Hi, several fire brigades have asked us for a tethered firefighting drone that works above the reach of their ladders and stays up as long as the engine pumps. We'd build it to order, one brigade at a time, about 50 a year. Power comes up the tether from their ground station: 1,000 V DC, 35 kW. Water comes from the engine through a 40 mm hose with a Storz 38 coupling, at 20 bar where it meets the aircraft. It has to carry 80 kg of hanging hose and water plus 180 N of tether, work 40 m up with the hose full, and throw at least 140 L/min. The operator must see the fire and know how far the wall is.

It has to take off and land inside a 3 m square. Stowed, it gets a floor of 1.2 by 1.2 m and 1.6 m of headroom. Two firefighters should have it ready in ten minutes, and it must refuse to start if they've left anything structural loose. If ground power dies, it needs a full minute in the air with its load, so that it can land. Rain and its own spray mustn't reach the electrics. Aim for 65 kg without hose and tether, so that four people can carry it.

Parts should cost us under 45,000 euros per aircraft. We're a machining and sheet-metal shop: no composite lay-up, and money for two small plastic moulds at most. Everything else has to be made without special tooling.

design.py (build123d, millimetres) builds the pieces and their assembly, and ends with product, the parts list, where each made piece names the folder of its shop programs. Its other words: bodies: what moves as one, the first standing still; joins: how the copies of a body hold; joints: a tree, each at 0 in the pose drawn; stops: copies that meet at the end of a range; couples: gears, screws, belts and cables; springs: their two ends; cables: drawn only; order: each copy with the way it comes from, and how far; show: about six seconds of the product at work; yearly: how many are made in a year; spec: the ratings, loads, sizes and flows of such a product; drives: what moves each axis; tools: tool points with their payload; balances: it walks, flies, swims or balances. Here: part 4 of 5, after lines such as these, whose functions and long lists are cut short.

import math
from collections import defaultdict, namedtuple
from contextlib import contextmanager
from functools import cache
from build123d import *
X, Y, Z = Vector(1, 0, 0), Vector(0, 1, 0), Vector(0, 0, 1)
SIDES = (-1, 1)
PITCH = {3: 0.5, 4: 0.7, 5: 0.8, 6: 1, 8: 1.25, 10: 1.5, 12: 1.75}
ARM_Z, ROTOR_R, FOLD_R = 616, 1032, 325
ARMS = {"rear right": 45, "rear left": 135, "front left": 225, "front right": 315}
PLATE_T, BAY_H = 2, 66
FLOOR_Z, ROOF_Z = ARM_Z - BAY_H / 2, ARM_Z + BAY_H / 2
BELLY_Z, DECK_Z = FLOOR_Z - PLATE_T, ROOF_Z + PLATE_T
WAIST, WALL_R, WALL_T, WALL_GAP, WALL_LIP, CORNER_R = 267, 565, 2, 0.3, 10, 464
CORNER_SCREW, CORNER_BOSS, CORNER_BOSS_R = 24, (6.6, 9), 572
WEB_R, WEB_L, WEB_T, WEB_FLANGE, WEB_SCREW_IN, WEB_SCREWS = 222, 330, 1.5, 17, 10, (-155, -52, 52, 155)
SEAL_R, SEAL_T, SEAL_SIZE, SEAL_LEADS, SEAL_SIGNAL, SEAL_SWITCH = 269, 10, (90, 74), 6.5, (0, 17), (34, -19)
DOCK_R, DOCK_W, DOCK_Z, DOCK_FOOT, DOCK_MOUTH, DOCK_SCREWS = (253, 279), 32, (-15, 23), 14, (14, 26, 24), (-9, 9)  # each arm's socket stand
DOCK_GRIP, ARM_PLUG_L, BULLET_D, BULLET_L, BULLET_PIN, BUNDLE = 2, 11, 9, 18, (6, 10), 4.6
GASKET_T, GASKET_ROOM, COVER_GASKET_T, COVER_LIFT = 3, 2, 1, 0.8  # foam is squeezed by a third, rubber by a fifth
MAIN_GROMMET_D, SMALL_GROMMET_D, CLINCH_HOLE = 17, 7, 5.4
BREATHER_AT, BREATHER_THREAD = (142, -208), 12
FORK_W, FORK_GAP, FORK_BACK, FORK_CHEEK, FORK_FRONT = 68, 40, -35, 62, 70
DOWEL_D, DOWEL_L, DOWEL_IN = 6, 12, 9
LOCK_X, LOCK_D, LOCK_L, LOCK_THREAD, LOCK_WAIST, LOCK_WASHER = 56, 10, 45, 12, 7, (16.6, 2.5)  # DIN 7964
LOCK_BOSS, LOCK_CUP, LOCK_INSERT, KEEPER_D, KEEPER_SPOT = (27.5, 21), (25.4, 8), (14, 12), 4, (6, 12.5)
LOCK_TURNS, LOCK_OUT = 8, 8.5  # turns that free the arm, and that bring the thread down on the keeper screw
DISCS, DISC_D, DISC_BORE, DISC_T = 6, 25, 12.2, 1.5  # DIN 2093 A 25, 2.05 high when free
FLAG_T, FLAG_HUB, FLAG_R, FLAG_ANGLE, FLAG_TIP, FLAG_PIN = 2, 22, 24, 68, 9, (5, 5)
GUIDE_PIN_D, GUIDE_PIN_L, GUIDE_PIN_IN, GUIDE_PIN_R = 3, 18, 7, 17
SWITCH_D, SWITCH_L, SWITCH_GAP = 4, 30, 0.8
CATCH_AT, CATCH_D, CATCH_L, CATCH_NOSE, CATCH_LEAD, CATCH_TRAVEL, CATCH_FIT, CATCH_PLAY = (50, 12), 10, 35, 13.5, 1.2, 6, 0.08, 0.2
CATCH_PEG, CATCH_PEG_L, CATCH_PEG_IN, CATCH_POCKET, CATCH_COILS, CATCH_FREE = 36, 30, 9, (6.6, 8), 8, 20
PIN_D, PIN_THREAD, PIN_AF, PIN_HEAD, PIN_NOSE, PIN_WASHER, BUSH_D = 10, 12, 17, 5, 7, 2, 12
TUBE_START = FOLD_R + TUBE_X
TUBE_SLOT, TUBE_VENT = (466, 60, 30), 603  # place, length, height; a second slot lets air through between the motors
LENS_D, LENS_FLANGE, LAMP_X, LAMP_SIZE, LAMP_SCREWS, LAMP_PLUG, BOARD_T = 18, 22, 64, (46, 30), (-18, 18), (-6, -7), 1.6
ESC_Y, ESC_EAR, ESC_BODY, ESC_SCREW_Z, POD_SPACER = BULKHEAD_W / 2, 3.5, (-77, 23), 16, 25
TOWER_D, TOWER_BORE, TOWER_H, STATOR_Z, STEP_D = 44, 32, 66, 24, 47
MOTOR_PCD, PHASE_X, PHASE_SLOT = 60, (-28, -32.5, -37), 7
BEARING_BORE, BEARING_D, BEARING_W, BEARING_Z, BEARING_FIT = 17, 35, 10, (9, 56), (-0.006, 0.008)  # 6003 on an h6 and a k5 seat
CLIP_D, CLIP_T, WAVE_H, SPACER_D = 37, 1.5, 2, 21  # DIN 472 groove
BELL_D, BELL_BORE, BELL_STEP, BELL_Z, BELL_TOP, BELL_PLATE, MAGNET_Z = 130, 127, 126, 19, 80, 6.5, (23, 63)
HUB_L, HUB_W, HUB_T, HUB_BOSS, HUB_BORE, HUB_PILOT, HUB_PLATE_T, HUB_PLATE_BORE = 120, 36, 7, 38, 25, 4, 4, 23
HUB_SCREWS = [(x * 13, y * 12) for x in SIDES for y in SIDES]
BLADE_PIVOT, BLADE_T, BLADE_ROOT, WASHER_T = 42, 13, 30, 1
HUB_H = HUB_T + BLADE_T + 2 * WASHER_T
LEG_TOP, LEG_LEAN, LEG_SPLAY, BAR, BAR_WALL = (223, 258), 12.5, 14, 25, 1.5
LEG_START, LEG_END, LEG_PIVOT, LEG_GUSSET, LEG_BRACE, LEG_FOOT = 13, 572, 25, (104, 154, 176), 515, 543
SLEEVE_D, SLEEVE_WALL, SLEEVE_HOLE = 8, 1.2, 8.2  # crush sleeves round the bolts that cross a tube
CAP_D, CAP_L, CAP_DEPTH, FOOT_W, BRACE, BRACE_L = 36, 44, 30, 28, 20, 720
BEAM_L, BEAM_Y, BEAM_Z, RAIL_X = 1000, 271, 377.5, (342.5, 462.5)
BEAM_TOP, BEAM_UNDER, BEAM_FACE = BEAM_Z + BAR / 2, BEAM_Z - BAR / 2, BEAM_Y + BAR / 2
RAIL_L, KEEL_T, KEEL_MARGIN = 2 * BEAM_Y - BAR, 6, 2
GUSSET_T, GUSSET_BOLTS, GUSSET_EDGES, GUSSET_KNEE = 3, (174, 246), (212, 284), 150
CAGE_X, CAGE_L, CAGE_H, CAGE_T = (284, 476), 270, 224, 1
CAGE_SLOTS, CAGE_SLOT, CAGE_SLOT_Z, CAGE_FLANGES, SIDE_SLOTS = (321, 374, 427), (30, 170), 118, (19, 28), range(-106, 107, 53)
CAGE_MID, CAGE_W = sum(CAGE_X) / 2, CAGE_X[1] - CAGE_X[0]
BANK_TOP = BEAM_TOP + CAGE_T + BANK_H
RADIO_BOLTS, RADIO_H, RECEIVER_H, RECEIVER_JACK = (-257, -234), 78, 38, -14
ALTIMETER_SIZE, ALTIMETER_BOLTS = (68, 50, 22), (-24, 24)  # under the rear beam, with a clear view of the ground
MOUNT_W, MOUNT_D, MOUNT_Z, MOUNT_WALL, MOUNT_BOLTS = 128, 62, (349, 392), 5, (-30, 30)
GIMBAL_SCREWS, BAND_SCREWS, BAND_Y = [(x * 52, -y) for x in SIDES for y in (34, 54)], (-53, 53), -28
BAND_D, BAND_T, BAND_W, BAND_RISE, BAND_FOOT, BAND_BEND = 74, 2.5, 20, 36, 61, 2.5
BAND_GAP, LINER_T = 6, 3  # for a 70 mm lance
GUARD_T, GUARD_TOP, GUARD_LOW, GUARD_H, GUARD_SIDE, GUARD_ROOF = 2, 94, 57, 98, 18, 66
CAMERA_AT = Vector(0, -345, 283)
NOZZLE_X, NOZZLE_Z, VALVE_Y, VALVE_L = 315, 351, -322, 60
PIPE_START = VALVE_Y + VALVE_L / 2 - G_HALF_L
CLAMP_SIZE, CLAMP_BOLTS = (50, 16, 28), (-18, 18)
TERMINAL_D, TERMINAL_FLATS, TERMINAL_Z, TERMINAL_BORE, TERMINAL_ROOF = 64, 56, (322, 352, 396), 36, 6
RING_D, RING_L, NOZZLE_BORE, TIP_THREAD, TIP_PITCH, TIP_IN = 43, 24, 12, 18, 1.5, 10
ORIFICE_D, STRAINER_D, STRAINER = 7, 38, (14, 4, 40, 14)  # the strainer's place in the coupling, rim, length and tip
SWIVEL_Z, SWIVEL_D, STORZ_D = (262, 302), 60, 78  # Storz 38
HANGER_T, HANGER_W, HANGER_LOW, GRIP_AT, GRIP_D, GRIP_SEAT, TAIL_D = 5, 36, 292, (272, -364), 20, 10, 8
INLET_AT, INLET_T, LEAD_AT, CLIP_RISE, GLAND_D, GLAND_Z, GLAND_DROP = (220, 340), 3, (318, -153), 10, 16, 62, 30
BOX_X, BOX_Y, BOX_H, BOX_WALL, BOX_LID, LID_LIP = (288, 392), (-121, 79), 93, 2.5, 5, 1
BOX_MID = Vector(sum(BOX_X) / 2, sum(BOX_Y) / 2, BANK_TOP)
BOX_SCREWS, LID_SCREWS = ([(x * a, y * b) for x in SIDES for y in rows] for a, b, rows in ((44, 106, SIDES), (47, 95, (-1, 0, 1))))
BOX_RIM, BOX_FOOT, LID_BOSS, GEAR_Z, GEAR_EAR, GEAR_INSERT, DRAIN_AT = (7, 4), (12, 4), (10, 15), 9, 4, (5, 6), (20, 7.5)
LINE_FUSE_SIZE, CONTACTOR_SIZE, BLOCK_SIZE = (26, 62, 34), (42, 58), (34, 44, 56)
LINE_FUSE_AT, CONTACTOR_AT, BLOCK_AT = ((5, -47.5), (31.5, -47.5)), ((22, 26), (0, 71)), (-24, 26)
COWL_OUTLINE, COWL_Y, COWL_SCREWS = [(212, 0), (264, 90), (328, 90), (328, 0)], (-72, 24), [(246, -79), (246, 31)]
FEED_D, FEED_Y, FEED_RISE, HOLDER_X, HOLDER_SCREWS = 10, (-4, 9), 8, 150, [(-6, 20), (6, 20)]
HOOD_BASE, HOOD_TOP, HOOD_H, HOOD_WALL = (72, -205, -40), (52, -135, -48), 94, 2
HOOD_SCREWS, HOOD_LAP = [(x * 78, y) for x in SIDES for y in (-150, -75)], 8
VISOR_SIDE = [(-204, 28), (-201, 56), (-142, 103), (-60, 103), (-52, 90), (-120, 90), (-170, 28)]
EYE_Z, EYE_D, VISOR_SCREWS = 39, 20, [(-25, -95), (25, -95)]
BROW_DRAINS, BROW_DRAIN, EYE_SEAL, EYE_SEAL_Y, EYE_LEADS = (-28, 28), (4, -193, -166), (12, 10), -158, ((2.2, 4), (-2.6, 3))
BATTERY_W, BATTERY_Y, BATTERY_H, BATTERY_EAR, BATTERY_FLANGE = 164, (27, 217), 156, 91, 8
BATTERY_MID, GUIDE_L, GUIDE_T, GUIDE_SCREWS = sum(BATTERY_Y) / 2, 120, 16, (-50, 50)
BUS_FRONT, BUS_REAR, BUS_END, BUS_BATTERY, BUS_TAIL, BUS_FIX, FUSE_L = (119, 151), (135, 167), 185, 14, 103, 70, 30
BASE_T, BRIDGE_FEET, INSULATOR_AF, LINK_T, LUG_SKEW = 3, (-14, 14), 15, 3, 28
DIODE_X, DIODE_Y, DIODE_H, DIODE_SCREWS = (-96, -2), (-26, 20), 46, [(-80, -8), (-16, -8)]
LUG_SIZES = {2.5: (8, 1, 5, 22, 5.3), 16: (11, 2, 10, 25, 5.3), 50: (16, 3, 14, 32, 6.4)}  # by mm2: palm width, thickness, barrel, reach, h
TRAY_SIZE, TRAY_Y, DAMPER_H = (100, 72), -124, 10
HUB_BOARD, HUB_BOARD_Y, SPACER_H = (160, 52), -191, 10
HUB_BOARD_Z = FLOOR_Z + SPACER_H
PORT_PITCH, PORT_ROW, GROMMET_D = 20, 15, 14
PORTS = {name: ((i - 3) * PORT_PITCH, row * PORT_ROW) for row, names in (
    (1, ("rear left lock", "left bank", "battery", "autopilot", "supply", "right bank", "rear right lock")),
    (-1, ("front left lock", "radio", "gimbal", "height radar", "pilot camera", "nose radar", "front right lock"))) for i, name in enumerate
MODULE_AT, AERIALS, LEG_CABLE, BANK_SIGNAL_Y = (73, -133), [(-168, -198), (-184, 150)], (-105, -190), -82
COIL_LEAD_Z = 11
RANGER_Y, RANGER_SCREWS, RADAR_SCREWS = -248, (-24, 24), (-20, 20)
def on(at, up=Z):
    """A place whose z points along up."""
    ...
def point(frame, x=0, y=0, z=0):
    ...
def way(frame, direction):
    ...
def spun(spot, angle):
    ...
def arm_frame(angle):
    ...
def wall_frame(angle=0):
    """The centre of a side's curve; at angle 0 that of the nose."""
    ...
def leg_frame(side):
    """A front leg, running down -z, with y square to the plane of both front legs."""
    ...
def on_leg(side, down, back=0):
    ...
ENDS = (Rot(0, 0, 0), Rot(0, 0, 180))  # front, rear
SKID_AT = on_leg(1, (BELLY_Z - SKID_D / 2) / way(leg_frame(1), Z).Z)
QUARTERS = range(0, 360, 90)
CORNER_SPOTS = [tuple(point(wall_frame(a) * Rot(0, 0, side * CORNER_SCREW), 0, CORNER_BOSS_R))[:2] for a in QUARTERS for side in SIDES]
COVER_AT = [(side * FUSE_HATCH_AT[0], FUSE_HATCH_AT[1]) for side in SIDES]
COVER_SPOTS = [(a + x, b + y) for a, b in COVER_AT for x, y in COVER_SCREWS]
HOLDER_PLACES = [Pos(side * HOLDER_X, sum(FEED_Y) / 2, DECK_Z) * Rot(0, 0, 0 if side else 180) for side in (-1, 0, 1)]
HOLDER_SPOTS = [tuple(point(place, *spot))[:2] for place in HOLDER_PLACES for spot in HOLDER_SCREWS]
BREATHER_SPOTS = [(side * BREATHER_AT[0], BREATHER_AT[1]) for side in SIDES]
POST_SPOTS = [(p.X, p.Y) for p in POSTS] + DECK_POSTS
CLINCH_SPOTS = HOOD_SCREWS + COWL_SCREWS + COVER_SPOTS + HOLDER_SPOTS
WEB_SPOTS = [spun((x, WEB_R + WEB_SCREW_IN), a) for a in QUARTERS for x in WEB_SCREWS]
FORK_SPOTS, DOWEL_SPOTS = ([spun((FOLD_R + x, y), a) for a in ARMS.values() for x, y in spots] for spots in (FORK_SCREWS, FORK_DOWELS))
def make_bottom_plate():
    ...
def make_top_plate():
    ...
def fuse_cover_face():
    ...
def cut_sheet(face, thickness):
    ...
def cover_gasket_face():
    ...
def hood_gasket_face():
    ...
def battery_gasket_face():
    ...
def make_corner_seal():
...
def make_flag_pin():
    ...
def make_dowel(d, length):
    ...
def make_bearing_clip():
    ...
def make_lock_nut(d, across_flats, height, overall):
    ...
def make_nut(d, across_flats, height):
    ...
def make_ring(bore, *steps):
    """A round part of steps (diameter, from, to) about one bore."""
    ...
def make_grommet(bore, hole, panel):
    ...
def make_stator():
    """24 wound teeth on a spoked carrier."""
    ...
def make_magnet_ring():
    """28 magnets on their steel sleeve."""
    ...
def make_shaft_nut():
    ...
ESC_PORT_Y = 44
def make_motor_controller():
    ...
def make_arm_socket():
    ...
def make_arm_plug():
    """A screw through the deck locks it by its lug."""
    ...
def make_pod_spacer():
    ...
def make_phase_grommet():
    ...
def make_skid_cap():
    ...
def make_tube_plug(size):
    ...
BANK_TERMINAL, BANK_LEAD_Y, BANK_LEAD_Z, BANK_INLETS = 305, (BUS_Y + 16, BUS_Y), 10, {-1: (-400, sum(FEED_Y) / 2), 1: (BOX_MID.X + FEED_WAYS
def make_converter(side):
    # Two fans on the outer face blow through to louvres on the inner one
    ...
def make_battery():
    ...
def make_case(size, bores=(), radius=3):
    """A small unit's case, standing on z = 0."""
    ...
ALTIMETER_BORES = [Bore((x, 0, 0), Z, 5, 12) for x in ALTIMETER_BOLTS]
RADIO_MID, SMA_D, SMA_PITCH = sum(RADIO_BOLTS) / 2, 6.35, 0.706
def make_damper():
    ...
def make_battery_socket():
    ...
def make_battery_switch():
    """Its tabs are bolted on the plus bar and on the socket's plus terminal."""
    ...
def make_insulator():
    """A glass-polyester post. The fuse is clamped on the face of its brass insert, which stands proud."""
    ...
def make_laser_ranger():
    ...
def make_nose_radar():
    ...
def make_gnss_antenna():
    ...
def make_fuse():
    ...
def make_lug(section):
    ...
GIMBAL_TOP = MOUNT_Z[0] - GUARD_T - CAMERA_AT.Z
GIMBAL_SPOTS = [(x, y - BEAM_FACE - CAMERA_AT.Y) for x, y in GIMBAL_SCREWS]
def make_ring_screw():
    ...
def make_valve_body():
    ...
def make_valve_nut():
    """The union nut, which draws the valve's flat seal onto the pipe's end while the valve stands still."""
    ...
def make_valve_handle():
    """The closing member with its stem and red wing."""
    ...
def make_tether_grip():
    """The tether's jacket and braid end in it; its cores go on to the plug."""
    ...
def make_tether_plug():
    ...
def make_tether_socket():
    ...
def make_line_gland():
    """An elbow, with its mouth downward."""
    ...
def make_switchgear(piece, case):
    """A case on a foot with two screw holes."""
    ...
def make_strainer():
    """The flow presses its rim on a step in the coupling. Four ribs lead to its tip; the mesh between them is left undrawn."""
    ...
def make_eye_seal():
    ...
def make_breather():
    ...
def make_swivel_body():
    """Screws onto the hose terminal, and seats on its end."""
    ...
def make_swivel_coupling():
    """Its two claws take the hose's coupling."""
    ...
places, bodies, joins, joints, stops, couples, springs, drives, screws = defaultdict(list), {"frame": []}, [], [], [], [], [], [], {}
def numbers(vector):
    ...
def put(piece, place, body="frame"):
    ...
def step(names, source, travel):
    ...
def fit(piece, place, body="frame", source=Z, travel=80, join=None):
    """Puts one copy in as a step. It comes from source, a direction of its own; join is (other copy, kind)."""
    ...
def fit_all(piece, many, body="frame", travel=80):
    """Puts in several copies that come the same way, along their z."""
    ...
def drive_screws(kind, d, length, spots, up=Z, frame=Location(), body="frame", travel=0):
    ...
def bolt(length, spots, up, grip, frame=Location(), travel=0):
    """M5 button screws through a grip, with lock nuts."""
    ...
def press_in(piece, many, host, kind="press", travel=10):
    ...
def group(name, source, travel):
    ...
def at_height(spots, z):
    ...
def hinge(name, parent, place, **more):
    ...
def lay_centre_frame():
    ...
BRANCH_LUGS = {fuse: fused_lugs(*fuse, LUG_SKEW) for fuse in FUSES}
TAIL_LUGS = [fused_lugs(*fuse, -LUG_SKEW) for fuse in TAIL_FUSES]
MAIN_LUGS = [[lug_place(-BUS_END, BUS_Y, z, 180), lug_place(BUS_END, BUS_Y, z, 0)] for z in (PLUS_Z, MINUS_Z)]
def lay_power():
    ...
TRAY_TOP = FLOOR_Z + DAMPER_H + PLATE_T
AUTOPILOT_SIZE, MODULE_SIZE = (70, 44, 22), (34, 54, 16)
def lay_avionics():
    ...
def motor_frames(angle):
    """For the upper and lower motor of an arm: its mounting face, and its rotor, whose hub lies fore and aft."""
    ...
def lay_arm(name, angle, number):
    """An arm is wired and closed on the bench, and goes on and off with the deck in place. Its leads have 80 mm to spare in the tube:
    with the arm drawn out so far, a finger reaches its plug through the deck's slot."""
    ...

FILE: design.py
def lay_catch(name, angle, number):
    """The second lock, which shuts by itself. It is opened by its peg, which stands through the deck."""
    catch, pivot, (x, z) = f"{name} catch", arm_frame(angle) * Pos(FOLD_R, 0, 0), CATCH_AT
    nose = pivot * Plane((x, CATCH_NOSE, z), x_dir=-X, z_dir=Y).location
    sleeve, floor = nose * Pos(0, 0, FORK_GAP / 2 - CATCH_NOSE), nose * Pos(0, 0, CATCH_L - CATCH_POCKET[1])
    with group(f"{catch} housing", way(pivot, Y), 25):  # pressed home by a screw clamp across the fork
        housing = fit("Catch housing", sleeve, join=(f"Fork-{number}", "press"))
        spring = fit("Catch spring", floor, source=-Z, travel=40)
        fit("Catch bolt", nose, catch, -Z, 35)
    peg = f"Cap screw M4x{CATCH_PEG_L}-{number}"
    joints.append({"name": catch, "type": "slide", "on": "frame", "moves": catch, "at": numbers(nose.position), "axis": numbers(way(nose, Z)), "range": [0, CATCH_TRAVEL]})
    stops.extend([{"joint": catch, "at": 0, "between": [peg, f"Fork-{number}"]}, {"joint": catch, "at": CATCH_TRAVEL, "between": [peg, housing]}])
    springs.append({"copy": spring, "from": ["frame", numbers(point(floor, z=CATCH_FITTED))], "to": [catch, numbers(floor.position)]})


def lay_lock(name, angle, number):
    """A ring spanner reaches it from the side. At 30 N m it clamps with 15 kN against the 8.1 kN of full thrust, and presses a stack of disc springs flat.
    The flag on them then lies 0.8 mm from the fold switch, which closes at 1.0 mm, or 10 kN. A finger-tight screw leaves 1.9 mm, and a missing one 2.8.
    The screw turns and slides in the fork, led by the arm's thread; undone, it rests on a keeper screw, and the flag on its pin."""
    lock, pivot = f"{name} lock", arm_frame(angle) * Pos(FOLD_R, 0, 0)
    seat, travel = pivot * on((LOCK_X, 0, LOCK_SEAT), -Z), LOCK_OUT * PITCH[LOCK_D]
    for k in range(DISCS):  # two nested packs of three, rim to rim, so that their bores bear on the cup's floor and on the flag
        fit("Disc spring", pivot * on((LOCK_X, 0, DISC_SEAT - k * DISC_T), -Z), travel=12)
    fit("Disc guide", pivot * Pos(LOCK_X, 0, FLAG_Z), source=-Z, travel=12)
    flag = fit("Lock flag", pivot * Pos(0, 0, LOCK_SEAT), source=-Z, travel=14)
    fit("Flag pin", pivot * on((*FLAG_PIN_AT, BOSS_FACE - FLAG_PIN[1]), -Z), travel=15)
    washer = fit("Lock washer", seat, lock, travel=10)
    screw = fit("Lock screw", seat * Pos(0, 0, LOCK_WASHER[1]), lock, travel=LOCK_L + 4)
    keeper = fit("Lock keeper", pivot * on((LOCK_X, LOCK_WAIST / 2 + 0.2 + 8, KEEPER_Z), Y), travel=22)
    threaded = [screw, f"Thread insert-{number}"]
    joints.append({"name": lock, "type": "turn-slide", "on": "frame", "moves": lock, "at": numbers(seat.position), "axis": numbers(way(seat, Z)),
                   "range": [0, travel], "holds_by": threaded})
    couples.append({"follows": f"{lock}.slide", "drive": f"{lock}.turn", "ratio": PITCH[LOCK_D] / 360, "between": threaded})
    stops.extend([{"joint": f"{lock}.slide", "at": 0, "between": [washer, flag]}, {"joint": f"{lock}.slide", "at": travel, "between": [screw, keeper]}])
    drive_screws("Cap screw", 4, CATCH_PEG_L, [(CATCH_AT[0], CATCH_PEG, CATCH_AT[1] + CATCH_D / 2 - CATCH_PEG_IN + CATCH_PEG_L)], Z, pivot, f"{name} catch")


def lay_deck():
    for angle in QUARTERS:
        middle = wall_frame(angle) * Pos(0, WALL_R, 0)
        if angle == 0:
            with group("nose wall", Z, 80):
                fit("Nose wall", middle)
                fit("Nose radar", middle * Pos(0, -1.5, 0) * Rot(90, 0, 0), travel=20)
                drive_screws("Button screw", 4, 12, [(x, 3.5, 0) for x in RADAR_SCREWS], Y, middle)
        elif angle == 180:
            fit("Rear wall", middle)
        else:
            step([put("Side wall", middle * Rot(0, 180 * (angle == 90), 0))], Z, 80)
    with group("top plate", Z, 60):
        plate = fit("Top plate", Pos(0, 0, ROOF_Z))
        press_in("Clinch nut", [on((*spot, ROOF_Z), -Z) for spot in CLINCH_SPOTS], plate)
        for piece, nut, spots in (("GNSS antenna", "Antenna nut", AERIALS), ("Breather", "Breather nut", BREATHER_SPOTS)):
            fit_all(piece, [Pos(*spot, DECK_Z) for spot in spots], travel=20)
            fit_all(nut, [on((*spot, ROOF_Z), -Z) for spot in spots], travel=15)
        for piece, spots in (("Cover gasket", COVER_AT), ("Hood gasket", [(0, 0)]), ("Battery gasket", [(0, BATTERY_MID)])):
            press_in(piece, [Pos(*spot, DECK_Z) for spot in spots], plate, "glue")
    drive_screws("Button screw", 5, 10, at_height(FORK_SPOTS, DECK_Z))
    for length, spots in ((6, WEB_SPOTS), (10, POST_SPOTS)):  # those over the bay have sealant under their heads
        drive_screws("Button screw", 4, length, at_height(spots, DECK_Z))


def lay_covers():
    for angle in QUARTERS:
        for flip in (0, 180):
            fit("Corner wall", wall_frame(angle) * Rot(0, flip, 0) * Rot(0, 0, CORNER_SCREW) * Pos(0, WALL_R), source=-Y, travel=30)
    for z, up in ((DECK_Z, Z), (BELLY_Z, -Z)):
        drive_screws("Tapping screw", 2.9, 9.5, at_height(CORNER_SPOTS, z), up)
    fit_all("Fuse cover", [Pos(*spot, DECK_Z + COVER_LIFT) for spot in COVER_AT], travel=10)
    drive_screws("Button screw", 4, 10, at_height(COVER_SPOTS, DECK_Z + COVER_LIFT + PLATE_T))
    fit_all("Feed holder", HOLDER_PLACES, travel=20)
    deck = Pos(0, 0, DECK_Z)
    with group("hood", Z, 40):
        hood = fit("Hood", deck)
        fit("Eye seal", deck * Plane((0, EYE_SEAL_Y, EYE_Z), x_dir=X, z_dir=Y).location, travel=14, join=(hood, "press"))
        visor = fit("Visor", deck, travel=90, join=(hood, "glue"))  # bedded in polyurethane sealant
        drive_screws("Tapping screw", 2.9, 9.5, at_height(VISOR_SCREWS, HOOD_H - HOOD_WALL), -Z, deck)
        fit("Pilot camera", deck * on((0, VISOR_SIDE[0][0] + 20, EYE_Z), -Y), travel=30, join=(visor, "glue"))
    drive_screws("Button screw", 4, 10, at_height(HOOD_SCREWS + HOLDER_SPOTS, DECK_Z + 4))
    fit("Backup battery", Pos(0, BATTERY_MID, FLOOR_Z))
    fit_all("Battery screw", [Pos(side * BATTERY_EAR, BATTERY_MID, DECK_Z + 6) for side in SIDES], travel=20)


RADIO_PLACE = Pos(RADIO_MID, -BEAM_Y, BEAM_UNDER) * Rot(180, 0, 0)


def lay_sleeves(place, bores, piece="Crush sleeve"):
    for bore in bores:
        if bore.d == SLEEVE_HOLE:
            fit(piece, place * on(bore.at, bore.along), source=-Z, travel=BAR + 2)


def lay_gear():
    for end, piece, bores in zip(ENDS, ("Front leg", "Rear leg"), (FRONT_LEG_BORES, REAR_LEG_BORES)):
        for side in SIDES:
            leg = end * leg_frame(side) * Pos(0, 0, -LEG_MID) * Rot(0, 90, 0)
            with group(f"{piece} {len(places[piece]) + 1}", way(leg, X), 40):
                fit(piece, leg)
                lay_sleeves(leg, bores)
        bolt(40, [on_leg(side, LEG_PIVOT, -SHOE_GRIP / 2) for side in SIDES], -LEG_NORMAL, SHOE_GRIP, end)
    with group("carrier", -Z, 400):  # TIG welded in a jig
        terminal = fit("Hose terminal", Pos(0, 0, TERMINAL_Z[0]))
        for side, piece in zip(SIDES, ("Left water pipe", "Right water pipe")):
            fit(piece, Pos(side * NOZZLE_X, PIPE_START, NOZZLE_Z), source=side * X, travel=20, join=(terminal, "weld"))
        beams = []
        for end, piece in zip(ENDS, ("Front beam", "Rear beam")):
            keel = fit("Keel", end * Plane((KEEL_T / 2, -TERMINAL_FLATS / 2, BEAM_Z), x_dir=-Y, z_dir=-X).location, source=Y, join=(terminal, "weld"))
            beams.append(fit(piece, end * Pos(0, -BEAM_Y, BEAM_Z), join=(keel, "weld")))
        for x in (side * x for x in RAIL_X for side in SIDES):
            rail = fit("Rail", Pos(x, 0, BEAM_Z) * Rot(0, 0, 90))
            joins.extend([rail, beam, "weld"] for beam in beams)
        for rail in places["Rail"]:
            lay_sleeves(rail, RAIL_BORES)
        for end, beam, bores in zip(ENDS, beams, (FRONT_BEAM_BORES, REAR_BEAM_BORES)):
            lay_sleeves(end * Pos(0, -BEAM_Y, BEAM_Z), bores)
            for side, piece in zip(SIDES, ("Left gusset", "Right gusset")):
                fit(piece, end * gusset_place(side), source=-Z, travel=20)
                fit("Beam plug", end * Pos(side * BEAM_L / 2, -BEAM_Y, BEAM_Z) * Rot(0, side * 90, 0), travel=15, join=(beam, "press"))
        fit("Inlet plate", Plane.XZ.offset(BEAM_FACE + GUSSET_T).location, travel=20)
        for end in ENDS:
            for side in SIDES:
                extra = INLET_T * (end is ENDS[0] and side > 0)
                bolt(40 if extra else 35, [(side * x, -BEAM_FACE - GUSSET_T - extra, BEAM_Z) for x in GUSSET_BOLTS], -Y, BAR + GUSSET_T + extra, end)
        for side in SIDES:
            holder = Pos(side * NOZZLE_X, -BEAM_Y, BEAM_UNDER)
            fit("Pipe holder", holder, source=-Y, travel=45)
            drive_screws("Button screw", 5, 35, [(x, 0, BAR) for x in CLAMP_BOLTS], Z, holder)
        for end, piece in zip(ENDS, ("Video radio", "Control receiver")):
            fit(piece, end * RADIO_PLACE, travel=20)
            drive_screws("Button screw", 5, 35, [(x, -BEAM_Y, BEAM_TOP) for x in RADIO_BOLTS], Z, end)
        fit("Height radar", Pos(0, BEAM_Y, BEAM_UNDER) * Rot(180, 0, 0), travel=20)
        drive_screws("Button screw", 5, 35, [(x, BEAM_Y, BEAM_TOP) for x in ALTIMETER_BOLTS])
    fit("Tether hanger", HANGER_PLACE, travel=20)
    for end in ENDS:
        for side in SIDES:
            extra = HANGER_T * (end is ENDS[0] and side > 0)
            bolt(40 if extra else 35, [on_leg(side, s, -BAR / 2 - extra) for s in LEG_GUSSET[1:]], -LEG_NORMAL, BAR + GUSSET_T + extra, end)
        length, wall = (12, BAR_WALL) if end is ENDS[0] else (35, BAR)
        bolt(length, [on_leg(side, LEG_GUSSET[0], BAR / 2 - wall) for side in SIDES], -LEG_NORMAL, wall + GUSSET_T, end, BAR + length)
        for side, piece in zip(SIDES, ("Left foot", "Right foot")):
            fit(piece, end * Pos(side * SKID_AT.X, SKID_AT.Y, SKID_AT.Z), source=-way(leg_frame(side), Z), travel=50)
        bolt(35, [on_leg(side, LEG_FOOT, -BAR / 2) for side in SIDES], -LEG_NORMAL, BAR, end)
    brace_at = on_leg(1, LEG_BRACE, -(BAR + BRACE) / 2)
    brace = ENDS[1] * Pos(0, brace_at.Y, brace_at.Z) * Rot(-LEG_LEAN, 0, 0)
    with group("brace", way(brace, -Y), 20):
        name = fit("Brace", brace)
        lay_sleeves(brace, BRACE_BORES, "Brace sleeve")
    bolt(55, [on_leg(side, LEG_BRACE, BAR / 2) for side in SIDES], LEG_NORMAL, BAR + BRACE, ENDS[1])
    for side in SIDES:
        fit("Brace plug", brace * Pos(side * BRACE_L / 2, 0, 0) * Rot(0, side * 90, 0), travel=15, join=(name, "press"))
        place = Pos(side * SKID_AT.X, 0, SKID_AT.Z)
        skid = fit("Skid", place, source=-Z, travel=30)
        bolt(35, [(side * FOOT_W / 2, y * SKID_AT.Y, 0) for y in SIDES], side * X, FOOT_W, place)
        for end in ENDS:
            fit("Skid cap", place * end * SKID_END * Rot(-90, 0, 0), travel=40, join=(skid, "press"))


BOX_PLACE = Pos(BOX_MID)
INLET_PLACE = on((INLET_AT[0], -BEAM_FACE - GUSSET_T - INLET_T, INLET_AT[1]), -Y)
GRIP_PLACE = Pos(*GRIP_AT, SHELF.position.Z)


def lay_converters():
    for side, piece in zip(SIDES, ("Left converter", "Right converter")):
        middle = Pos(side * CAGE_MID, 0, BEAM_TOP)
        cage = middle * Rot(0, 0, 90 - 90 * side)
        with group(f"{piece} cage", Z, 280):
            fit("Cage", cage)
            fit(piece, middle * Pos(0, 0, CAGE_T), travel=230)
            for face, panel in zip(SIDES, ("Inner cage side", "Outer cage side")):
                fit(panel, cage * Pos(face * CAGE_W / 2, 0, CAGE_H / 2) * Rot(0, -90 * face, 0), source=-Z, travel=40)
            for y in SIDES:
                clipped = CAGE_SCREWS[:2] if side > 0 > y else []
                drive_screws("Button screw", 4, 10, [(x, y * (CAGE_L / 2 + CAGE_T), z) for x, z in CAGE_SCREWS if (x, z) not in clipped], y * Y, cage)
                for _, z in clipped:
                    clip = Pos(CLIP_SCREW + Z * (BEAM_TOP + z))
                    fit("Lead clip", clip, source=-Y, travel=20)
                    drive_screws("Button screw", 4, 12, [(0, -3, 0)], -Y, clip)
        drive_screws("Button screw", 5, 35, at_height(CAGE_BOLTS, -BAR), -Z, cage)
    with group("junction box", Z, 40):
        box = fit("Junction box", BOX_PLACE)
        for piece, bore in (*(("Feed grommet", bore) for bore in FEED_WAYS), ("Coil grommet", COIL_WAY), ("Drain plug", DRAIN_WAY)):
            fit(piece, BOX_PLACE * on(bore.at, bore.along), source=-Z, travel=10, join=(box, "snap"))
        press_in("Box insert", [BOX_PLACE * Pos(spot) for spot in GEAR_SPOTS], box)  # melted in with a hot tip
        for piece, place in SWITCHGEAR:
            fit(piece, BOX_PLACE * place, travel=100)
        drive_screws("Button screw", 4, 10, at_height(GEAR_SPOTS, GEAR_Z + GEAR_EAR), Z, BOX_PLACE)
        gland = BOX_PLACE * Plane(LINE_WAY.at, x_dir=X, z_dir=-Y).location
        fit("Line gland", gland, travel=15)
        fit("Line gland nut", gland * on((0, 0, -BOX_WALL), -Z), travel=12)
    drive_screws("Button screw", 4, 10, at_height(BOX_SCREWS, BOX_FOOT[1]), Z, BOX_PLACE)
    socket = fit("Tether socket", INLET_PLACE, travel=35)
    fit("Gland nut", INLET_PLACE * on((0, 0, -INLET_T), -Z), travel=32)
    fit("Tether plug", INLET_PLACE * Pos(0, 0, 4), travel=15, join=(socket, "press"))  # a push-pull latch
    for piece in ("Lid gasket", "Junction lid"):
        fit(piece, BOX_PLACE * Pos(0, 0, BOX_H), travel=20)
    drive_screws("Tapping screw", 2.9, 16, at_height(LID_SCREWS, BOX_H + BOX_LID), Z, BOX_PLACE)
    fit("Cowl", Pos(0, 0, DECK_Z), travel=100)
    drive_screws("Button screw", 4, 10, at_height(COWL_SCREWS, DECK_Z + 4))
    fit("Tether grip", GRIP_PLACE, source=-Z, travel=20)
    fit("Gland nut", GRIP_PLACE * Pos(0, 0, HANGER_T), travel=14)


def lay_payload():
    # Anaerobic pipe sealant seals and locks the threads of swivel, nozzles and tips. The hose lies flat until it is charged, after lift-off.
    swivel = [put("Swivel body", Location()), put("Swivel coupling", Location(), "hose swivel")]
    step(swivel, -Z, 30)
    fit("Strainer", Pos(0, 0, SWIVEL_Z[0] + STRAINER[0]), "hose swivel", -Z, 60, (swivel[1], "press"))
    hinge("hose swivel", "frame", on((0, 0, SWIVEL_Z[1])))
    for side, name in zip(SIDES, ("left valve", "right valve")):
        valve = Pos(side * NOZZLE_X, VALVE_Y, NOZZLE_Z)
        parts = [put("Valve body", valve), put("Valve handle", valve, name)]
        step(parts + [put("Valve nut", valve)], -Y, 40)
        hinge(name, "frame", valve, range=[0, 90], holds_by=parts[::-1])
        mouth = valve * on((0, -VALVE_L / 2, 0), -Y)
        fit("Nozzle body", mouth, travel=20)
        fit("Nozzle tip", mouth * Pos(0, 0, RING_L), travel=20)
    mount = Pos(0, -BEAM_FACE, MOUNT_Z[0])
    fit("Nose mount", mount, source=-Y)
    bolt(40, [(x, -BEAM_FACE - MOUNT_WALL, BEAM_Z) for x in MOUNT_BOLTS], -Y, BAR + MOUNT_WALL)
    with group("lance band", Z, 20):
        band = fit("Lance band", mount * Pos(0, BAND_Y, MOUNT_H))
        fit("Band liner", mount * Pos(0, BAND_Y, MOUNT_H), source=-Y, travel=25, join=(band, "glue"))
    drive_screws("Button screw", 5, 8, [(BAND_SCREWS[0], BAND_Y, MOUNT_H + BAND_T)], Z, mount)
    fit("Ring screw", mount * Pos(BAND_SCREWS[1], BAND_Y, MOUNT_H + BAND_GAP + BAND_T), travel=18)
    guard = mount * Pos(0, -GUARD_BACK, -2 * GUARD_T) * Rot(90, 0, 0)
    fit("Grommet", guard * Pos(*GUARD_CABLE), source=-Z, travel=10, join=(fit("Camera guard", guard, source=-Y, travel=30), "snap"))
    camera = Pos(CAMERA_AT)
    gimbal = [put("Gimbal yoke", camera), put("Camera head", camera, "camera tilt"), put("Camera lens", camera * on((0, -29, 0), -Y), "camera tilt")]
    step(gimbal, -Y, 100)
    drive_screws("Button screw", 4, 10, at_height(GIMBAL_SPOTS, GIMBAL_TOP - 3), -Z, camera)
    hinge("camera tilt", "frame", on(CAMERA_AT, -X), range=[-90, 30])
    drives.append({"joint": "camera tilt", "by": gimbal[:2], "rated": 0.2, "peak": 0.5, "speed": 60, "brake": False})
    fit("Video antenna", RADIO_PLACE * Pos(0, 0, RADIO_H), travel=15)
    fit("Control antenna", ENDS[1] * RADIO_PLACE * Pos(RECEIVER_JACK, 0, RECEIVER_H), travel=15)


def spin(angle, level):
    """1 for a rotor that turns anticlockwise, seen from above; its neighbours and its partner turn the other way."""
    return (1 if angle % 180 == 45 else -1) * (1 if level == "upper" else -1)


stowed = {}  # hubs across their arms, blades folded toward the body


def lay_propeller(rotor, turning, hand, angle):
    """Built and balanced on the bench, where the lock nuts set the blades' friction to 1.5 N m. The nuts lie in two of the bell's windows."""
    hub = turning * Pos(0, 0, BELL_TOP)
    stowed[rotor] = (angle + 90) % 180 - 90
    middle = point(hub, z=HUB_T + WASHER_T + BLADE_T / 2)
    with group(f"{rotor} propeller", way(hub, Z), 30):
        fit("Hub", hub, rotor, travel=20)
        for number, side in enumerate(SIDES, 1):
            name, seat = f"{rotor} blade {number}", hub * Pos(side * BLADE_PIVOT, 0, HUB_T)
            washer = fit("Blade washer", seat, rotor, travel=25)
            outward = way(hub, side * X)
            root = Plane(middle + outward * BLADE_PIVOT, x_dir=outward, z_dir=Z).location
            blade = put("Blade CCW" if hand > 0 else "Blade CW", root, name)
            step([blade], way(hub, Z), 25)
            fit("Blade washer", seat * Pos(0, 0, WASHER_T + BLADE_T), rotor, travel=25)
            hinge(name, rotor, root, range=[-90, 90], holds_by=[washer, blade])
            stowed[name] = math.copysign(80, Vector(spun((1, 0), angle - stowed[rotor])).cross(outward).Z)
        fit("Hub plate", hub * Pos(0, 0, HUB_H), rotor, travel=20)
        fit_all("Blade bolt", [hub * Pos(side * BLADE_PIVOT, 0, HUB_H + HUB_PLATE_T) for side in SIDES], rotor, 42)
        fit_all("Blade nut", [hub * on((side * BLADE_PIVOT, 0, 0), -Z) for side in SIDES], rotor, 16)
    drive_screws("Button screw", 5, 35, at_height(HUB_SCREWS, HUB_H + HUB_PLATE_T), Z, hub, rotor)


lay_centre_frame()
lay_power()
lay_avionics()
lay_deck()
for number, (name, angle) in enumerate(ARMS.items(), 1):
    lay_arm(name, angle, number)
    lay_catch(name, angle, number)
lay_covers()
for number, (name, angle) in enumerate(ARMS.items(), 1):
    lay_lock(name, angle, number)
lay_gear()
lay_converters()
lay_payload()
for name, angle in ARMS.items():
    for level, (_, turning) in motor_frames(angle).items():
        lay_propeller(f"{name} {level} rotor", turning, spin(angle, level), angle)

# ---------------------------------------------------------------- wiring

def route(d, corners, body="frame", frame=Location(), bend=3.6):
    """Points and directions along straight runs, with bends of so many diameters at the corners."""
    corners = [point(frame, *corner) for corner in corners]
    runs = [(b - a).normalized() for a, b in zip(corners, corners[1:])]
    through = [(corners[0], runs[0])]
    for corner, before, after in zip(corners[1:], runs, runs[1:]):
        half = math.radians(before.get_angle(after)) / 2
        tangent = max(bend * d * math.tan(half), d)
        if (corner - before * tangent - through[-1][0]).dot(before) > d / 2:
            through.append((corner - before * tangent, before))
        if half > 0.3:
            through.append((corner + (after - before).normalized() * tangent * math.tan(half / 2), (before + after).normalized()))
        through.append((corner + after * tangent, after))
    if (corners[-1] - through[-1][0]).length < d / 2:
        through.pop()
    return [[body, numbers(at), numbers(heading)] for at, heading in through + [(corners[-1], runs[-1])]]


def cable(d, colour, *parts):
    return {"d": d, "finish": f"{colour} rubber", "through": [spot for part in parts for spot in part]}


def wire(d, colour, corners, **more):
    return cable(d, colour, route(d, corners, **more))


def port(name, height):
    """The last two corners of a cable that comes down into a socket of the hub board."""
    x, y = PORTS[name]
    return [(x, HUB_BOARD_Y + y, height), (x, HUB_BOARD_Y + y, HUB_BOARD_Z + BOARD_T)]


def lug_end(lug, section):
    return point(lug, LUG_SIZES[section][3], 0, LUG_SIZES[section][2] / 2)


POLES, LANE_Z = ("red", "black"), ROOF_Z - 9
PILOT_Z, RTK_Z = TRAY_TOP + 12, TRAY_TOP + AUTOPILOT_SIZE[2] + 10


def arm_wiring(name, angle):
    # A braided sleeve guards the five leads through the fold and the tube's slot; it is left undrawn
    arm, pod = arm_frame(angle), arm_frame(angle) * Pos(ROTOR_R, 0, 0)
    side, ahead = (int(math.copysign(1, v)) for v in spun((1, 0), angle))
    slot = TUBE_START + TUBE_SLOT[0]

    def into_dock(y, z):
        return [point(arm, DOCK_R[0] - 8, y, z), point(arm, DOCK_R[0], y, z)]

    def from_plug(y, z):
        return [["frame", numbers(point(arm, DOCK_R[1] + ARM_PLUG_L, y, z)), numbers(way(arm, X))]]

    def along_arm(d, y, z, pod_side, pod_z, plug=0):
        return route(d, [(FOLD_R + 42, y, z), (TUBE_START + 4, y, z), (TUBE_START + 28, pod_side * 8, pod_z), (slot - 33, pod_side * 8, pod_z),
                         (slot + 37, pod_side * ESC_PORT_Y, pod_z), (ROTOR_R + ESC_BODY[0] - plug, pod_side * ESC_PORT_Y, pod_z)], name, arm)

    wiring = []
    for x, outward in zip(BUS_FRONT if ahead < 0 else BUS_REAR, SIDES):
        lateral = -outward * side * ahead
        for lug, colour, level in zip(BRANCH_LUGS[side * x, ahead], POLES, SIDES[::-1]):
            start, y, z = lug_end(lug, 16), lateral * SEAL_LEADS, level * SEAL_LEADS
            skewed = [start + way(lug, X) * 9] if level < 0 else []
            lane = min(abs((skewed or [start])[0].X), 162)
            corner = (side * lane, ahead * (lane - outward * SEAL_LEADS * 2**0.5), start.Z if level > 0 > ahead else ARM_Z + z)
            wiring.append(wire(8, colour, [start, *skewed, corner, *into_dock(y, z)]))
            wiring.append(cable(8, colour, from_plug(y, z), along_arm(8, lateral * BUNDLE, level * BUNDLE, lateral, level * BUNDLE, BULLET_L)))
    if ahead < 0:
        lane = [(side * 35, -140, PILOT_Z), (side * 62, -140, PILOT_Z), (side * 100, -158, LANE_Z), (side * 158, -158, LANE_Z)]
    else:
        lane = [(side * 35, -108, PILOT_Z), (side * 52, -108, PILOT_Z), (side * 52, -80, LANE_Z), (side * 52, -20, LANE_Z), (side * 106, 34, LANE_Z), (side * 106, 106, LANE_Z)]
    wiring += [wire(4, "grey", [*lane, *into_dock(*SEAL_SIGNAL)]), cable(4, "grey", from_plug(*SEAL_SIGNAL), along_arm(4, 0, 10.4, 1, 11.5))]
    (y, z), switch_r, top = SEAL_SWITCH, FOLD_R + SWITCH_AT[0], FLAG_Z + SWITCH_GAP + SWITCH_L
    switch = [point(arm, *spot) for spot in ((switch_r, SWITCH_AT[1], top), (switch_r, SWITCH_AT[1], top + 12), (switch_r, 46.5, top + 12), (switch_r - 35, 46.5, z),
                                             (SEAL_R + 29, 46.5, z), (SEAL_R + 15, y, z), (SEAL_R - 8, y, z))]
    under = [(side * 192, ahead * 144, 589), (side * 150, ahead * 186, 589)] if side != ahead else []  # the arm's power leads
    if ahead < 0:
        lane = [(side * 128, -213, 592), (side * 96, -213, 600), (side * 84, -206, 622)]
    else:
        lane = [(side * 112, 160, 600), (side * 106, 100, 634), (side * 106, 34, 634), (side * 58, -14, 632), (side * 58, -150, 632)]
    wiring.append(wire(3, "black", switch + under + lane + port(f"{name} lock", lane[-1][2])))
    for face, _ in motor_frames(angle).values():
        wiring += [wire(4.4, colour, [(x, 0, STATOR_Z), (x, 0, -16), (x, 29.5, -26), (x, 29.5, -40)], body=name, frame=face, bend=3.4) for x, colour in zip(PHASE_X, ("yellow", "blue", "black"))]
    wiring.append(wire(3, "grey", [(ESC_BODY[1], ESC_PORT_Y, 2), (51, ESC_PORT_Y, 2), (51, -ESC_PORT_Y, 2), (ESC_BODY[1], -ESC_PORT_Y, 2)], body=name, frame=pod))
    wiring.append(wire(3, "black", [(ESC_BODY[1], -ESC_PORT_Y, -7), (48, -ESC_PORT_Y, -7), (48, *LAMP_PLUG), (LAMP_X, *LAMP_PLUG)], body=name, frame=pod))
    return wiring

def power_wiring():
    wiring, lead_z, inlet_z = [], BANK_TOP + BANK_LEAD_Z, BANK_TOP + 12
    for lugs, colour, y in zip(MAIN_LUGS, POLES, BANK_LEAD_Y):
        for side, lug in zip(SIDES, lugs):
            end = lug_end(lug, 50)
            wiring.append(wire(13, colour, [(side * BANK_TERMINAL, y, lead_z), (side * 270, y, lead_z), end + X * side * 25, end], bend=3.2))
    for side, (plus, minus) in zip(SIDES, TAIL_LUGS):
        start, back = lug_end(plus, 2.5), MODULE_AT[1] + MODULE_SIZE[1] / 2
        wiring.append(wire(3, POLES[0], [start, start - Y * 12, (side * 82, -128, start.Z), (side * 82, -128, FLOOR_Z + MODULE_SIZE[2])], bend=3.2))
        start = lug_end(minus, 2.5)
        wiring.append(wire(3, POLES[1], [start, start + way(minus, X) * 7, (side * 87, back, 595)]))
    wiring.append(wire(3, "black", [(DIODE_X[1], -8, 612), (14, -8, 612), (14, BATTERY_Y[0], 612)]))  # the charger's return
    wiring.append(wire(3, "grey", [(DIODE_X[1], -8, 620), (22, -8, 620), (22, BATTERY_Y[0], 620)]))  # the pack's thermistor and leave to charge
    grip, plug = GRIP_PLACE.position - Z * GRIP_SEAT, point(INLET_PLACE, z=34)
    wiring.append(wire(14, "light grey", [grip, (grip.X, grip.Y, 7.2), (185, -1400, 7.2)], bend=5))
    # The tail is 130 mm long and can't rise above z = 390, 70 mm under the lower blades; the fixed lead passes their disc 110 mm outside it, in two clips.
    wiring.append(wire(TAIL_D, "black", [grip, (grip.X, grip.Y, plug.Z), (plug.X, grip.Y, plug.Z), plug], bend=3.2))
    start = point(INLET_PLACE, z=-30)
    wiring.append(wire(FEED_D, "black", [start, start + Y * 36, (*LEAD_AT, 388), (*LEAD_AT, BANK_TOP + GLAND_Z - GLAND_DROP)], bend=3.3))
    (x, y, z), fuse_top, contactor_top, block_top = LINE_WAY.at, *(GEAR_Z + size[-1] for size in (LINE_FUSE_SIZE, CONTACTOR_SIZE, BLOCK_SIZE))
    for colour, side, (fuse_x, fuse_y), (gear_x, gear_y), high in zip(("black", "orange"), SIDES, LINE_FUSE_AT, CONTACTOR_AT[::-1], (89.5, 84)):
        core, inlet, outlet, terminal = (x + 2, y + 9, z + side * 2.6), (fuse_x, fuse_y - 14), (fuse_x, fuse_y + 14), (BLOCK_AT[0], BLOCK_AT[1] - side * 12)
        for corners in ([core, (core[0], y + 19 + 3 * side, core[2]), (*inlet, core[2]), (*inlet, fuse_top)],
                        [(*outlet, fuse_top), (*outlet, high), (gear_x + 10, gear_y, high), (gear_x + 10, gear_y, contactor_top)],
                        [(gear_x - 10, gear_y, contactor_top), (gear_x - 10, gear_y, 83), (*terminal, 83), (*terminal, block_top)]):
            wiring.append(wire(5, colour, corners, frame=BOX_PLACE, bend=3.2))
    first, second = (Vector(spot) for spot in CONTACTOR_AT)
    coil, gap = first + (Vector(COIL_WAY.at[:2]) - first).normalized() * CONTACTOR_SIZE[0] / 2, (second - first).normalized() * CONTACTOR_SIZE[0] / 2
    for d, corners in ((4, [(*COIL_WAY.at[:2], 20), (*COIL_WAY.at[:2], 50), coil + Z * 50]),  # from the converter's relay
                       (3, [(x - 4, y + 9, z), (x - 4, -36, z), coil + Z * 58]),  # the pilot pair
                       (3, [first + gap + Z * 50, second - gap + Z * 50])):  # on to the second coil
        wiring.append(wire(d, "grey", corners, frame=BOX_PLACE, bend=3.3))
    feed_z, inlet_x = DECK_Z + FEED_RISE, BANK_INLETS[-1][0]
    for bore, y, drop in zip(FEED_WAYS, FEED_Y, (0, 11)):
        start = BOX_MID + Vector(BLOCK_AT[0] - BLOCK_SIZE[0] / 2, bore.at[1], FEED_Z)
        wiring.append(wire(FEED_D, "#5c6a74", [start, (270, start.Y, feed_z), (240, y, feed_z), (-186 - drop, y, feed_z), (-204 - 2 * drop, y, 733 - drop), (-290, y, 709 - drop),
                                               (inlet_x, y, 664 - drop), (inlet_x, y, inlet_z)], bend=3.3))
    wiring.append(wire(FEED_D, "black", [BOX_MID + Vector(FEED_WAYS[2].at[0], BLOCK_AT[1] + BLOCK_SIZE[1] / 2, FEED_Z), (*BANK_INLETS[1], feed_z), (*BANK_INLETS[1], inlet_z)], bend=3.2))
    return wiring


def signal_wiring():
    lead_z, module_top, radio_back = BANK_TOP + BANK_LEAD_Z, FLOOR_Z + MODULE_SIZE[2], BEAM_Y - 12
    coil_z, (eye_x, video_x), eye_turn = ARM_Z + COIL_LEAD_Z, (x for x, _ in EYE_LEADS), EYE_SEAL_Y + 17
    eye_y, eye_z, pilot_front = VISOR_SIDE[0][0] + 20, DECK_Z + EYE_Z, TRAY_Y - AUTOPILOT_SIZE[1] / 2
    runs = [[(side * BANK_TERMINAL, BANK_SIGNAL_Y, lead_z), (side * 270, BANK_SIGNAL_Y, lead_z), (side * 245, BANK_SIGNAL_Y, ARM_Z), (side * 200, BANK_SIGNAL_Y, ARM_Z),
             (side * 176, -107, 615), (side * 96, -107, 615), (side * 66, -124, 624), *port(f"{bank} bank", 624)] for side, bank in zip(SIDES, ("left", "right"))]
    runs += [[(BANK_TERMINAL, BANK_SIGNAL_Y, coil_z), (204, BANK_SIGNAL_Y, coil_z), (178, -96, 638), (104, -116, 638), (73, -160, 638), *port("contactors", 638)],
             [(PORTS["battery"][0], BATTERY_Y[0], 637), *port("battery", 637)],
             [(PORTS["autopilot"][0], pilot_front, 612), *port("autopilot", 612)],
             [(66, -154, module_top), (66, -154, 616), *port("supply", 616)],
             [(-66, -124, module_top), (-66, -124, 614), (-AUTOPILOT_SIZE[0] / 2, -124, 614)],
             [(2.2, -WAIST - 1.5, ARM_Z), (0, -236, ARM_Z), (0, -213, ARM_Z), (16, -197, 622), *port("nose radar", 628)],
             [(-2.2, RANGER_Y, BELLY_Z), (-4, RANGER_Y, ARM_Z - 1), (-2.2, -WAIST - 1.5, ARM_Z)],
             [(eye_x, eye_y, eye_z), (eye_x, eye_turn, eye_z), (eye_x, eye_turn, 640), *port("pilot camera", 640)]]
    (front, rear), rtk_end = AERIALS, MODULE_SIZE[1] / 2
    thin = [[(rtk_end, TRAY_Y, RTK_Z), (47, TRAY_Y, RTK_Z), (47, TRAY_Y, PILOT_Z - 3), (AUTOPILOT_SIZE[0] / 2, TRAY_Y, PILOT_Z - 3)],
            [(*front, DECK_Z - 11), (*front, 628), (-126, -176, 628), (-72, -164, 642), (-52, -150, 642), (-42, -134, RTK_Z + 3), (-rtk_end, -134, RTK_Z + 3)],
            [(*rear, DECK_Z - 11), (*rear, 628), (-184, 110, 628), (-184, 70, LANE_Z), (-110, 24, LANE_Z), (-66, -20, LANE_Z), (-66, -96, LANE_Z), (-44, -116, RTK_Z + 3),
             (-rtk_end, -116, RTK_Z + 3)]]
    leg = [(-240, -240, 400), (-250, -258, 450), (-226, -240, 510), (*LEG_CABLE, 556), (*LEG_CABLE, 602), (-84, -190, 626)]
    gimbal_y, gimbal_z = CAMERA_AT.Y + 36, MOUNT_Z[0] - 2 * GUARD_T + GUARD_CABLE[1]

    def along_keel(x):
        return [(20 + x, 90, 384), (8 + x, 36, 400), (-8 + x, -36, 400), (-20 + x, -90, 384), (-20 + x, -238 - x, 380), (-220, -238 - x, 380)]

    ends = [([(-232, -radio_back, 340), (-232, -240, 340)], port("radio", 622)),
            ([(-2, gimbal_y, gimbal_z), (-2, -245, gimbal_z), (-70, -245, 370), (-215, -245, 370)], port("gimbal", 628)),
            ([(-246, -radio_back, 340), (-246, -240, 340)], [(-60, -188, 636), (-22, -188, 642), (video_x, -166, 642), (video_x, eye_turn, 640), (video_x, eye_turn, eye_z), (video_x, eye_y, eye_z)]),
            ([(245, radio_back, 352), (245, 238, 352), (205, 240, 376), (20, 240, 378), *along_keel(0)], [(-60, -186, 630), (-30, -186, 626), (-30, -164, PILOT_Z), (-30, pilot_front, PILOT_Z)]),
            ([(16, BEAM_Y - ALTIMETER_SIZE[1] / 2, 354), (16, 226, 354), (16, 190, 380), *along_keel(-4)], [(-50, -196, 634), *port("height radar", 634)])]
    up_leg = [wire(3, "black", below + [Vector(spot) + Vector(spun((2.7, 0), 72 * k)) for spot in leg] + above) for k, (below, above) in enumerate(ends)]
    video = [(2, gimbal_y, gimbal_z), (2, -241, gimbal_z), (-70, -241, 366), (-190, -241, 366), (-232, -238, 326), (-232, -radio_back, 326)]
    return [wire(4, "black", corners, bend=3.3) for corners in runs] + up_leg + [wire(3, "black", corners, bend=3.3) for corners in (*thin, video)]


def copies(piece, shape=None):
    shape = make_screw(*screws[piece]) if shape is None else shape
    return [place * shape for place in places[piece]]


if __name__ == "__main__":
    assembly = Compound(children=[
        *copies("Bottom plate", make_bottom_plate()),  # Bottom plate
        *copies("Standoff", make_nut(3, 5.5, SPACER_H)),  # Standoff
        *copies("Fork", make_fork()),  # Fork
        *copies("Dowel", make_dowel(DOWEL_D, DOWEL_L)),  # Dowel
        *copies("Guide pin", make_dowel(GUIDE_PIN_D, GUIDE_PIN_L)),  # Guide pin
        *copies("Lock keeper", make_ring(0, (4, -8, 0))),  # Lock keeper
        *copies("Thread insert", make_ring(LOCK_D, (LOCK_INSERT[0], -LOCK_INSERT[1], 0))),  # Thread insert
        *copies("Catch bolt", make_catch_bolt()),  # Catch bolt
        *copies("Catch housing", make_catch_housing()),  # Catch housing
        *copies("Catch spring", make_catch_spring()),  # Catch spring
        *copies("Disc spring", make_ring(DISC_BORE, (DISC_D, 0, DISC_T))),  # Disc spring
        *copies("Disc guide", make_disc_guide()),  # Disc guide
        *copies("Lock flag", cut_sheet(flag_face(), FLAG_T)),  # Lock flag
        *copies("Flag pin", make_flag_pin()),  # Flag pin
        *copies("Arm socket", make_arm_socket()),  # Arm socket
        *copies("Arm plug", make_arm_plug()),  # Arm plug
        *copies("Controller plug", make_ring(0, (BULLET_D, 0, BULLET_L), (BULLET_PIN[0], -BULLET_PIN[1], 0))),  # Controller plug
        *copies("Fold switch", make_ring(0, (SWITCH_D, 0, SWITCH_L))),  # Fold switch
        *copies("Web", make_web(END_WEB_WAYS)),  # Web
        *copies("Side web", make_web(SIDE_WEB_WAYS)),  # Side web
        *copies("Corner seal", make_corner_seal()),  # Corner seal
        *copies("Main grommet", make_grommet(13, MAIN_GROMMET_D, WEB_T)),  # Main grommet
        *copies("Signal grommet", make_grommet(4, SMALL_GROMMET_D, WEB_T)),  # Signal grommet
        *copies("Blind grommet", make_grommet(0, SMALL_GROMMET_D, WEB_T)),  # Blind grommet
        *copies("Post", make_post()),  # Post
        *copies("Leg shoe", make_leg_shoe()),  # Leg shoe
        *copies("Lock nut", make_lock_nut(5, 8, 4.7, 6.2)),  # Lock nut
        *copies("Bus base", make_bus_base()),  # Bus base
        *copies("Bus bridge", make_bus_bridge()),  # Bus bridge
        *copies("Insulator", make_insulator()),  # Insulator
        *copies("Battery link", cut_sheet(link_face(), LINK_T)),  # Battery link
        *copies("Battery switch", make_battery_switch()),  # Battery switch
        *copies("Insert", make_ring(5, (6, -7, 0))),  # Insert
        *copies("Busbar", make_busbar()),  # Busbar
        *copies("Fuse", make_fuse()),  # Fuse
        *copies("Tail fuse", make_fuse()),  # Tail fuse
        *copies("Lug 16", make_lug(16)),  # Lug 16
        *copies("Lug 50", make_lug(50)),  # Lug 50
        *copies("Lug 2.5", make_lug(2.5)),  # Lug 2.5
        *copies("Battery socket", make_battery_socket()),  # Battery socket
        *copies("Battery guide", make_battery_guide()),  # Battery guide
        *copies("Damper", make_damper()),  # Damper
        *copies("Avionics tray", make_avionics_tray()),  # Avionics tray
        *copies("Autopilot", make_case(AUTOPILOT_SIZE)),  # Autopilot
        *copies("RTK receiver", make_case(MODULE_SIZE)),  # RTK receiver
        *copies("Power module", make_case(MODULE_SIZE)),  # Power module
        *copies("Hub board", make_hub_board()),  # Hub board
        *copies("Laser ranger", make_laser_ranger()),  # Laser ranger
        *copies("Height radar", make_case(ALTIMETER_SIZE, ALTIMETER_BORES, 5)),  # Height radar
        *copies("Socket", make_socket()),  # Socket
        *copies("Bush", make_ring(PIN_D, (BUSH_D, -6, 0), (18, 0, 1))),  # Bush
        *copies("Stay spring", make_stay_spring()),  # Stay spring
        *copies("Stay button", make_stay_button()),  # Stay button
        *copies("Set screw", make_ring(0, (3, -5, 0))),  # Set screw
        *copies("Arm tube", make_arm_tube()),  # Arm tube
        *copies("Collar", make_collar()),  # Collar
        *copies("Bulkhead", make_bulkhead()),  # Bulkhead
        *copies("Motor base", make_motor_base()),  # Motor base
        *copies("Bearing outer ring", make_bearing_outer_ring()),  # Bearing outer ring
        *copies("Bearing inner ring", make_bearing_inner_ring()),  # Bearing inner ring
        *copies("Bearing clip", make_bearing_clip()),  # Bearing clip
        *copies("Bearing spacer", make_bearing_spacer()),  # Bearing spacer
        *copies("Wave spring", make_ring(30, (BEARING_D - 0.5, 0, WAVE_H))),  # Wave spring
        *copies("Stator", make_stator()),  # Stator
        *copies("Bell", make_bell()),  # Bell
        *copies("Magnet ring", make_magnet_ring()),  # Magnet ring
        *copies("Motor shaft", make_motor_shaft()),  # Motor shaft
        *copies("Shaft nut", make_shaft_nut()),  # Shaft nut
        *copies("Motor saddle", make_motor_saddle()),  # Motor saddle
        *copies("Phase grommet", make_phase_grommet()),  # Phase grommet
        *copies("Grommet", make_grommet(9, GROMMET_D, PLATE_T)),  # Grommet
        *copies("Feed grommet", make_grommet(FEED_D, GROMMET_D, BOX_WALL)),  # Feed grommet
        *copies("Coil grommet", make_grommet(4, SMALL_GROMMET_D, BOX_WALL)),  # Coil grommet
        *copies("Motor controller", make_motor_controller()),  # Motor controller
        *copies("Pod spacer", make_pod_spacer()),  # Pod spacer
        *copies("Pod shell", make_pod_shell()),  # Pod shell
        *copies("Pod nose", make_pod_nose()),  # Pod nose
        *copies("Red lens", make_lens()),  # Red lens
        *copies("Lamp board", make_lamp_board()),  # Lamp board
        *copies("Pin washer", make_ring(13, (19.5, 0, PIN_WASHER))),  # Pin washer
        *copies("Hinge pin", make_hinge_pin()),  # Hinge pin
        *copies("Lock washer", make_ring(10.7, (LOCK_WASHER[0], 0, LOCK_WASHER[1]))),  # Lock washer
        *copies("Lock screw", make_lock_screw()),  # Lock screw
        *copies("Green lens", make_lens()),  # Green lens
        *copies("Nose wall", make_nose_wall()),  # Nose wall
        *copies("Nose radar", make_nose_radar()),  # Nose radar
        *copies("Corner wall", make_corner_wall()),  # Corner wall
        *copies("Side wall", make_side_wall()),  # Side wall
        *copies("Rear wall", make_rear_wall()),  # Rear wall
        *copies("Top plate", make_top_plate()),  # Top plate
        *copies("Fuse cover", cut_sheet(fuse_cover_face(), PLATE_T)),  # Fuse cover
        *copies("Cover gasket", cut_sheet(cover_gasket_face(), COVER_GASKET_T)),  # Cover gasket
        *copies("Hood gasket", cut_sheet(hood_gasket_face(), GASKET_T)),  # Hood gasket
        *copies("Battery gasket", cut_sheet(battery_gasket_face(), GASKET_T)),  # Battery gasket
        *copies("Breather", make_breather()),  # Breather
        *copies("Breather nut", make_nut(BREATHER_THREAD, 18, 6)),  # Breather nut
        *copies("Feed holder", make_feed_holder()),  # Feed holder
        *copies("Clinch nut", make_ring(4, (7.9, 0, 2), (5.4, -0.9, 0))),  # Clinch nut
        *copies("Antenna nut", make_nut(8, 13, 6.8)),  # Antenna nut
        *copies("GNSS antenna", make_gnss_antenna()),  # GNSS antenna
        *copies("Hood", make_hood()),  # Hood
        *copies("Visor", make_visor()),  # Visor
        *copies("Eye seal", make_eye_seal()),  # Eye seal
        *copies("Pilot camera", make_ring(0, (EYE_D, 0, 21), (14, 21, 23))),  # Pilot camera
        *copies("Backup battery", make_battery()),  # Backup battery
        *copies("Battery screw", make_ring(0, (5, -14, 0), (10, 0, 7), (16, 7, 11))),  # Battery screw
        *copies("Front leg", make_front_leg()),  # Front leg
        *copies("Rear leg", make_rear_leg()),  # Rear leg
        *copies("Hose terminal", make_hose_terminal()),  # Hose terminal
        *copies("Left water pipe", make_water_pipe(-1)),  # Left water pipe
        *copies("Right water pipe", make_water_pipe(1)),  # Right water pipe
        *copies("Keel", make_keel()),  # Keel
        *copies("Front beam", make_front_beam()),  # Front beam
        *copies("Rear beam", make_rear_beam()),  # Rear beam
        *copies("Rail", make_rail()),  # Rail
        *copies("Left gusset", make_gusset(-1)),  # Left gusset
        *copies("Beam plug", make_tube_plug(BAR)),  # Beam plug
        *copies("Right gusset", make_gusset(1)),  # Right gusset
        *copies("Tether hanger", make_tether_hanger()),  # Tether hanger
        *copies("Inlet plate", cut_sheet(inlet_plate_face(), INLET_T)),  # Inlet plate
        *copies("Lead clip", make_lead_clip()),  # Lead clip
        *copies("Line gland", make_line_gland()),  # Line gland
        *copies("Line gland nut", make_nut(GLAND_D, 20, 5)),  # Line gland nut
        *copies("Left foot", make_foot(-1)),  # Left foot
        *copies("Right foot", make_foot(1)),  # Right foot
        *copies("Brace", make_brace()),  # Brace
        *copies("Crush sleeve", make_sleeve(BAR)),  # Crush sleeve
        *copies("Brace sleeve", make_sleeve(BRACE)),  # Brace sleeve
        *copies("Brace plug", make_tube_plug(BRACE)),  # Brace plug
        *copies("Skid", make_skid()),  # Skid
        *copies("Skid cap", make_skid_cap()),  # Skid cap
        *copies("Cage", make_cage()),  # Cage
        *copies("Left converter", make_converter(-1)),  # Left converter
        *copies("Inner cage side", make_cage_side(CAGE_FLANGES[0])),  # Inner cage side
        *copies("Outer cage side", make_cage_side(CAGE_FLANGES[1])),  # Outer cage side
        *copies("Right converter", make_converter(1)),  # Right converter
        *copies("Junction box", make_junction_box()),  # Junction box
        *copies("Tether socket", make_tether_socket()),  # Tether socket
        *copies("Gland nut", make_nut(GRIP_D, 24, 5)),  # Gland nut
        *copies("Tether plug", make_tether_plug()),  # Tether plug
        *copies("Line fuse", make_switchgear("Line fuse", make_case(LINE_FUSE_SIZE))),  # Line fuse
        *copies("Contactor", make_switchgear("Contactor", make_ring(0, (CONTACTOR_SIZE[0], 0, CONTACTOR_SIZE[1])))),  # Contactor
        *copies("Terminal block", make_switchgear("Terminal block", make_case(BLOCK_SIZE))),  # Terminal block
        *copies("Box insert", make_ring(4, (GEAR_INSERT[0], -GEAR_INSERT[1], 0))),  # Box insert
        *copies("Drain plug", make_ring(2, (SMALL_GROMMET_D + 3, -2, 0), (SMALL_GROMMET_D, 0, BOX_WALL), (SMALL_GROMMET_D + 0.6, BOX_WALL, 4))),  # Drain plug
        *copies("Lid gasket", cut_sheet(gasket_face(), GASKET_T)),  # Lid gasket
        *copies("Junction lid", make_junction_lid()),  # Junction lid
        *copies("Cowl", make_cowl()),  # Cowl
        *copies("Tether grip", make_tether_grip()),  # Tether grip
        *copies("Pipe holder", make_pipe_holder()),  # Pipe holder
        *copies("Valve body", make_valve_body()),  # Valve body
        *copies("Valve handle", make_valve_handle()),  # Valve handle
        *copies("Valve nut", make_valve_nut()),  # Valve nut
        *copies("Swivel body", make_swivel_body()),  # Swivel body
        *copies("Swivel coupling", make_swivel_coupling()),  # Swivel coupling
        *copies("Strainer", make_strainer()),  # Strainer
        *copies("Nozzle body", make_nozzle_body()),  # Nozzle body
        *copies("Nozzle tip", make_nozzle_tip()),  # Nozzle tip
        *copies("Nose mount", make_nose_mount()),  # Nose mount
        *copies("Lance band", make_lance_band()),  # Lance band
        *copies("Band liner", make_band_liner()),  # Band liner
        *copies("Ring screw", make_ring_screw()),  # Ring screw
        *copies("Camera guard", make_camera_guard()),  # Camera guard
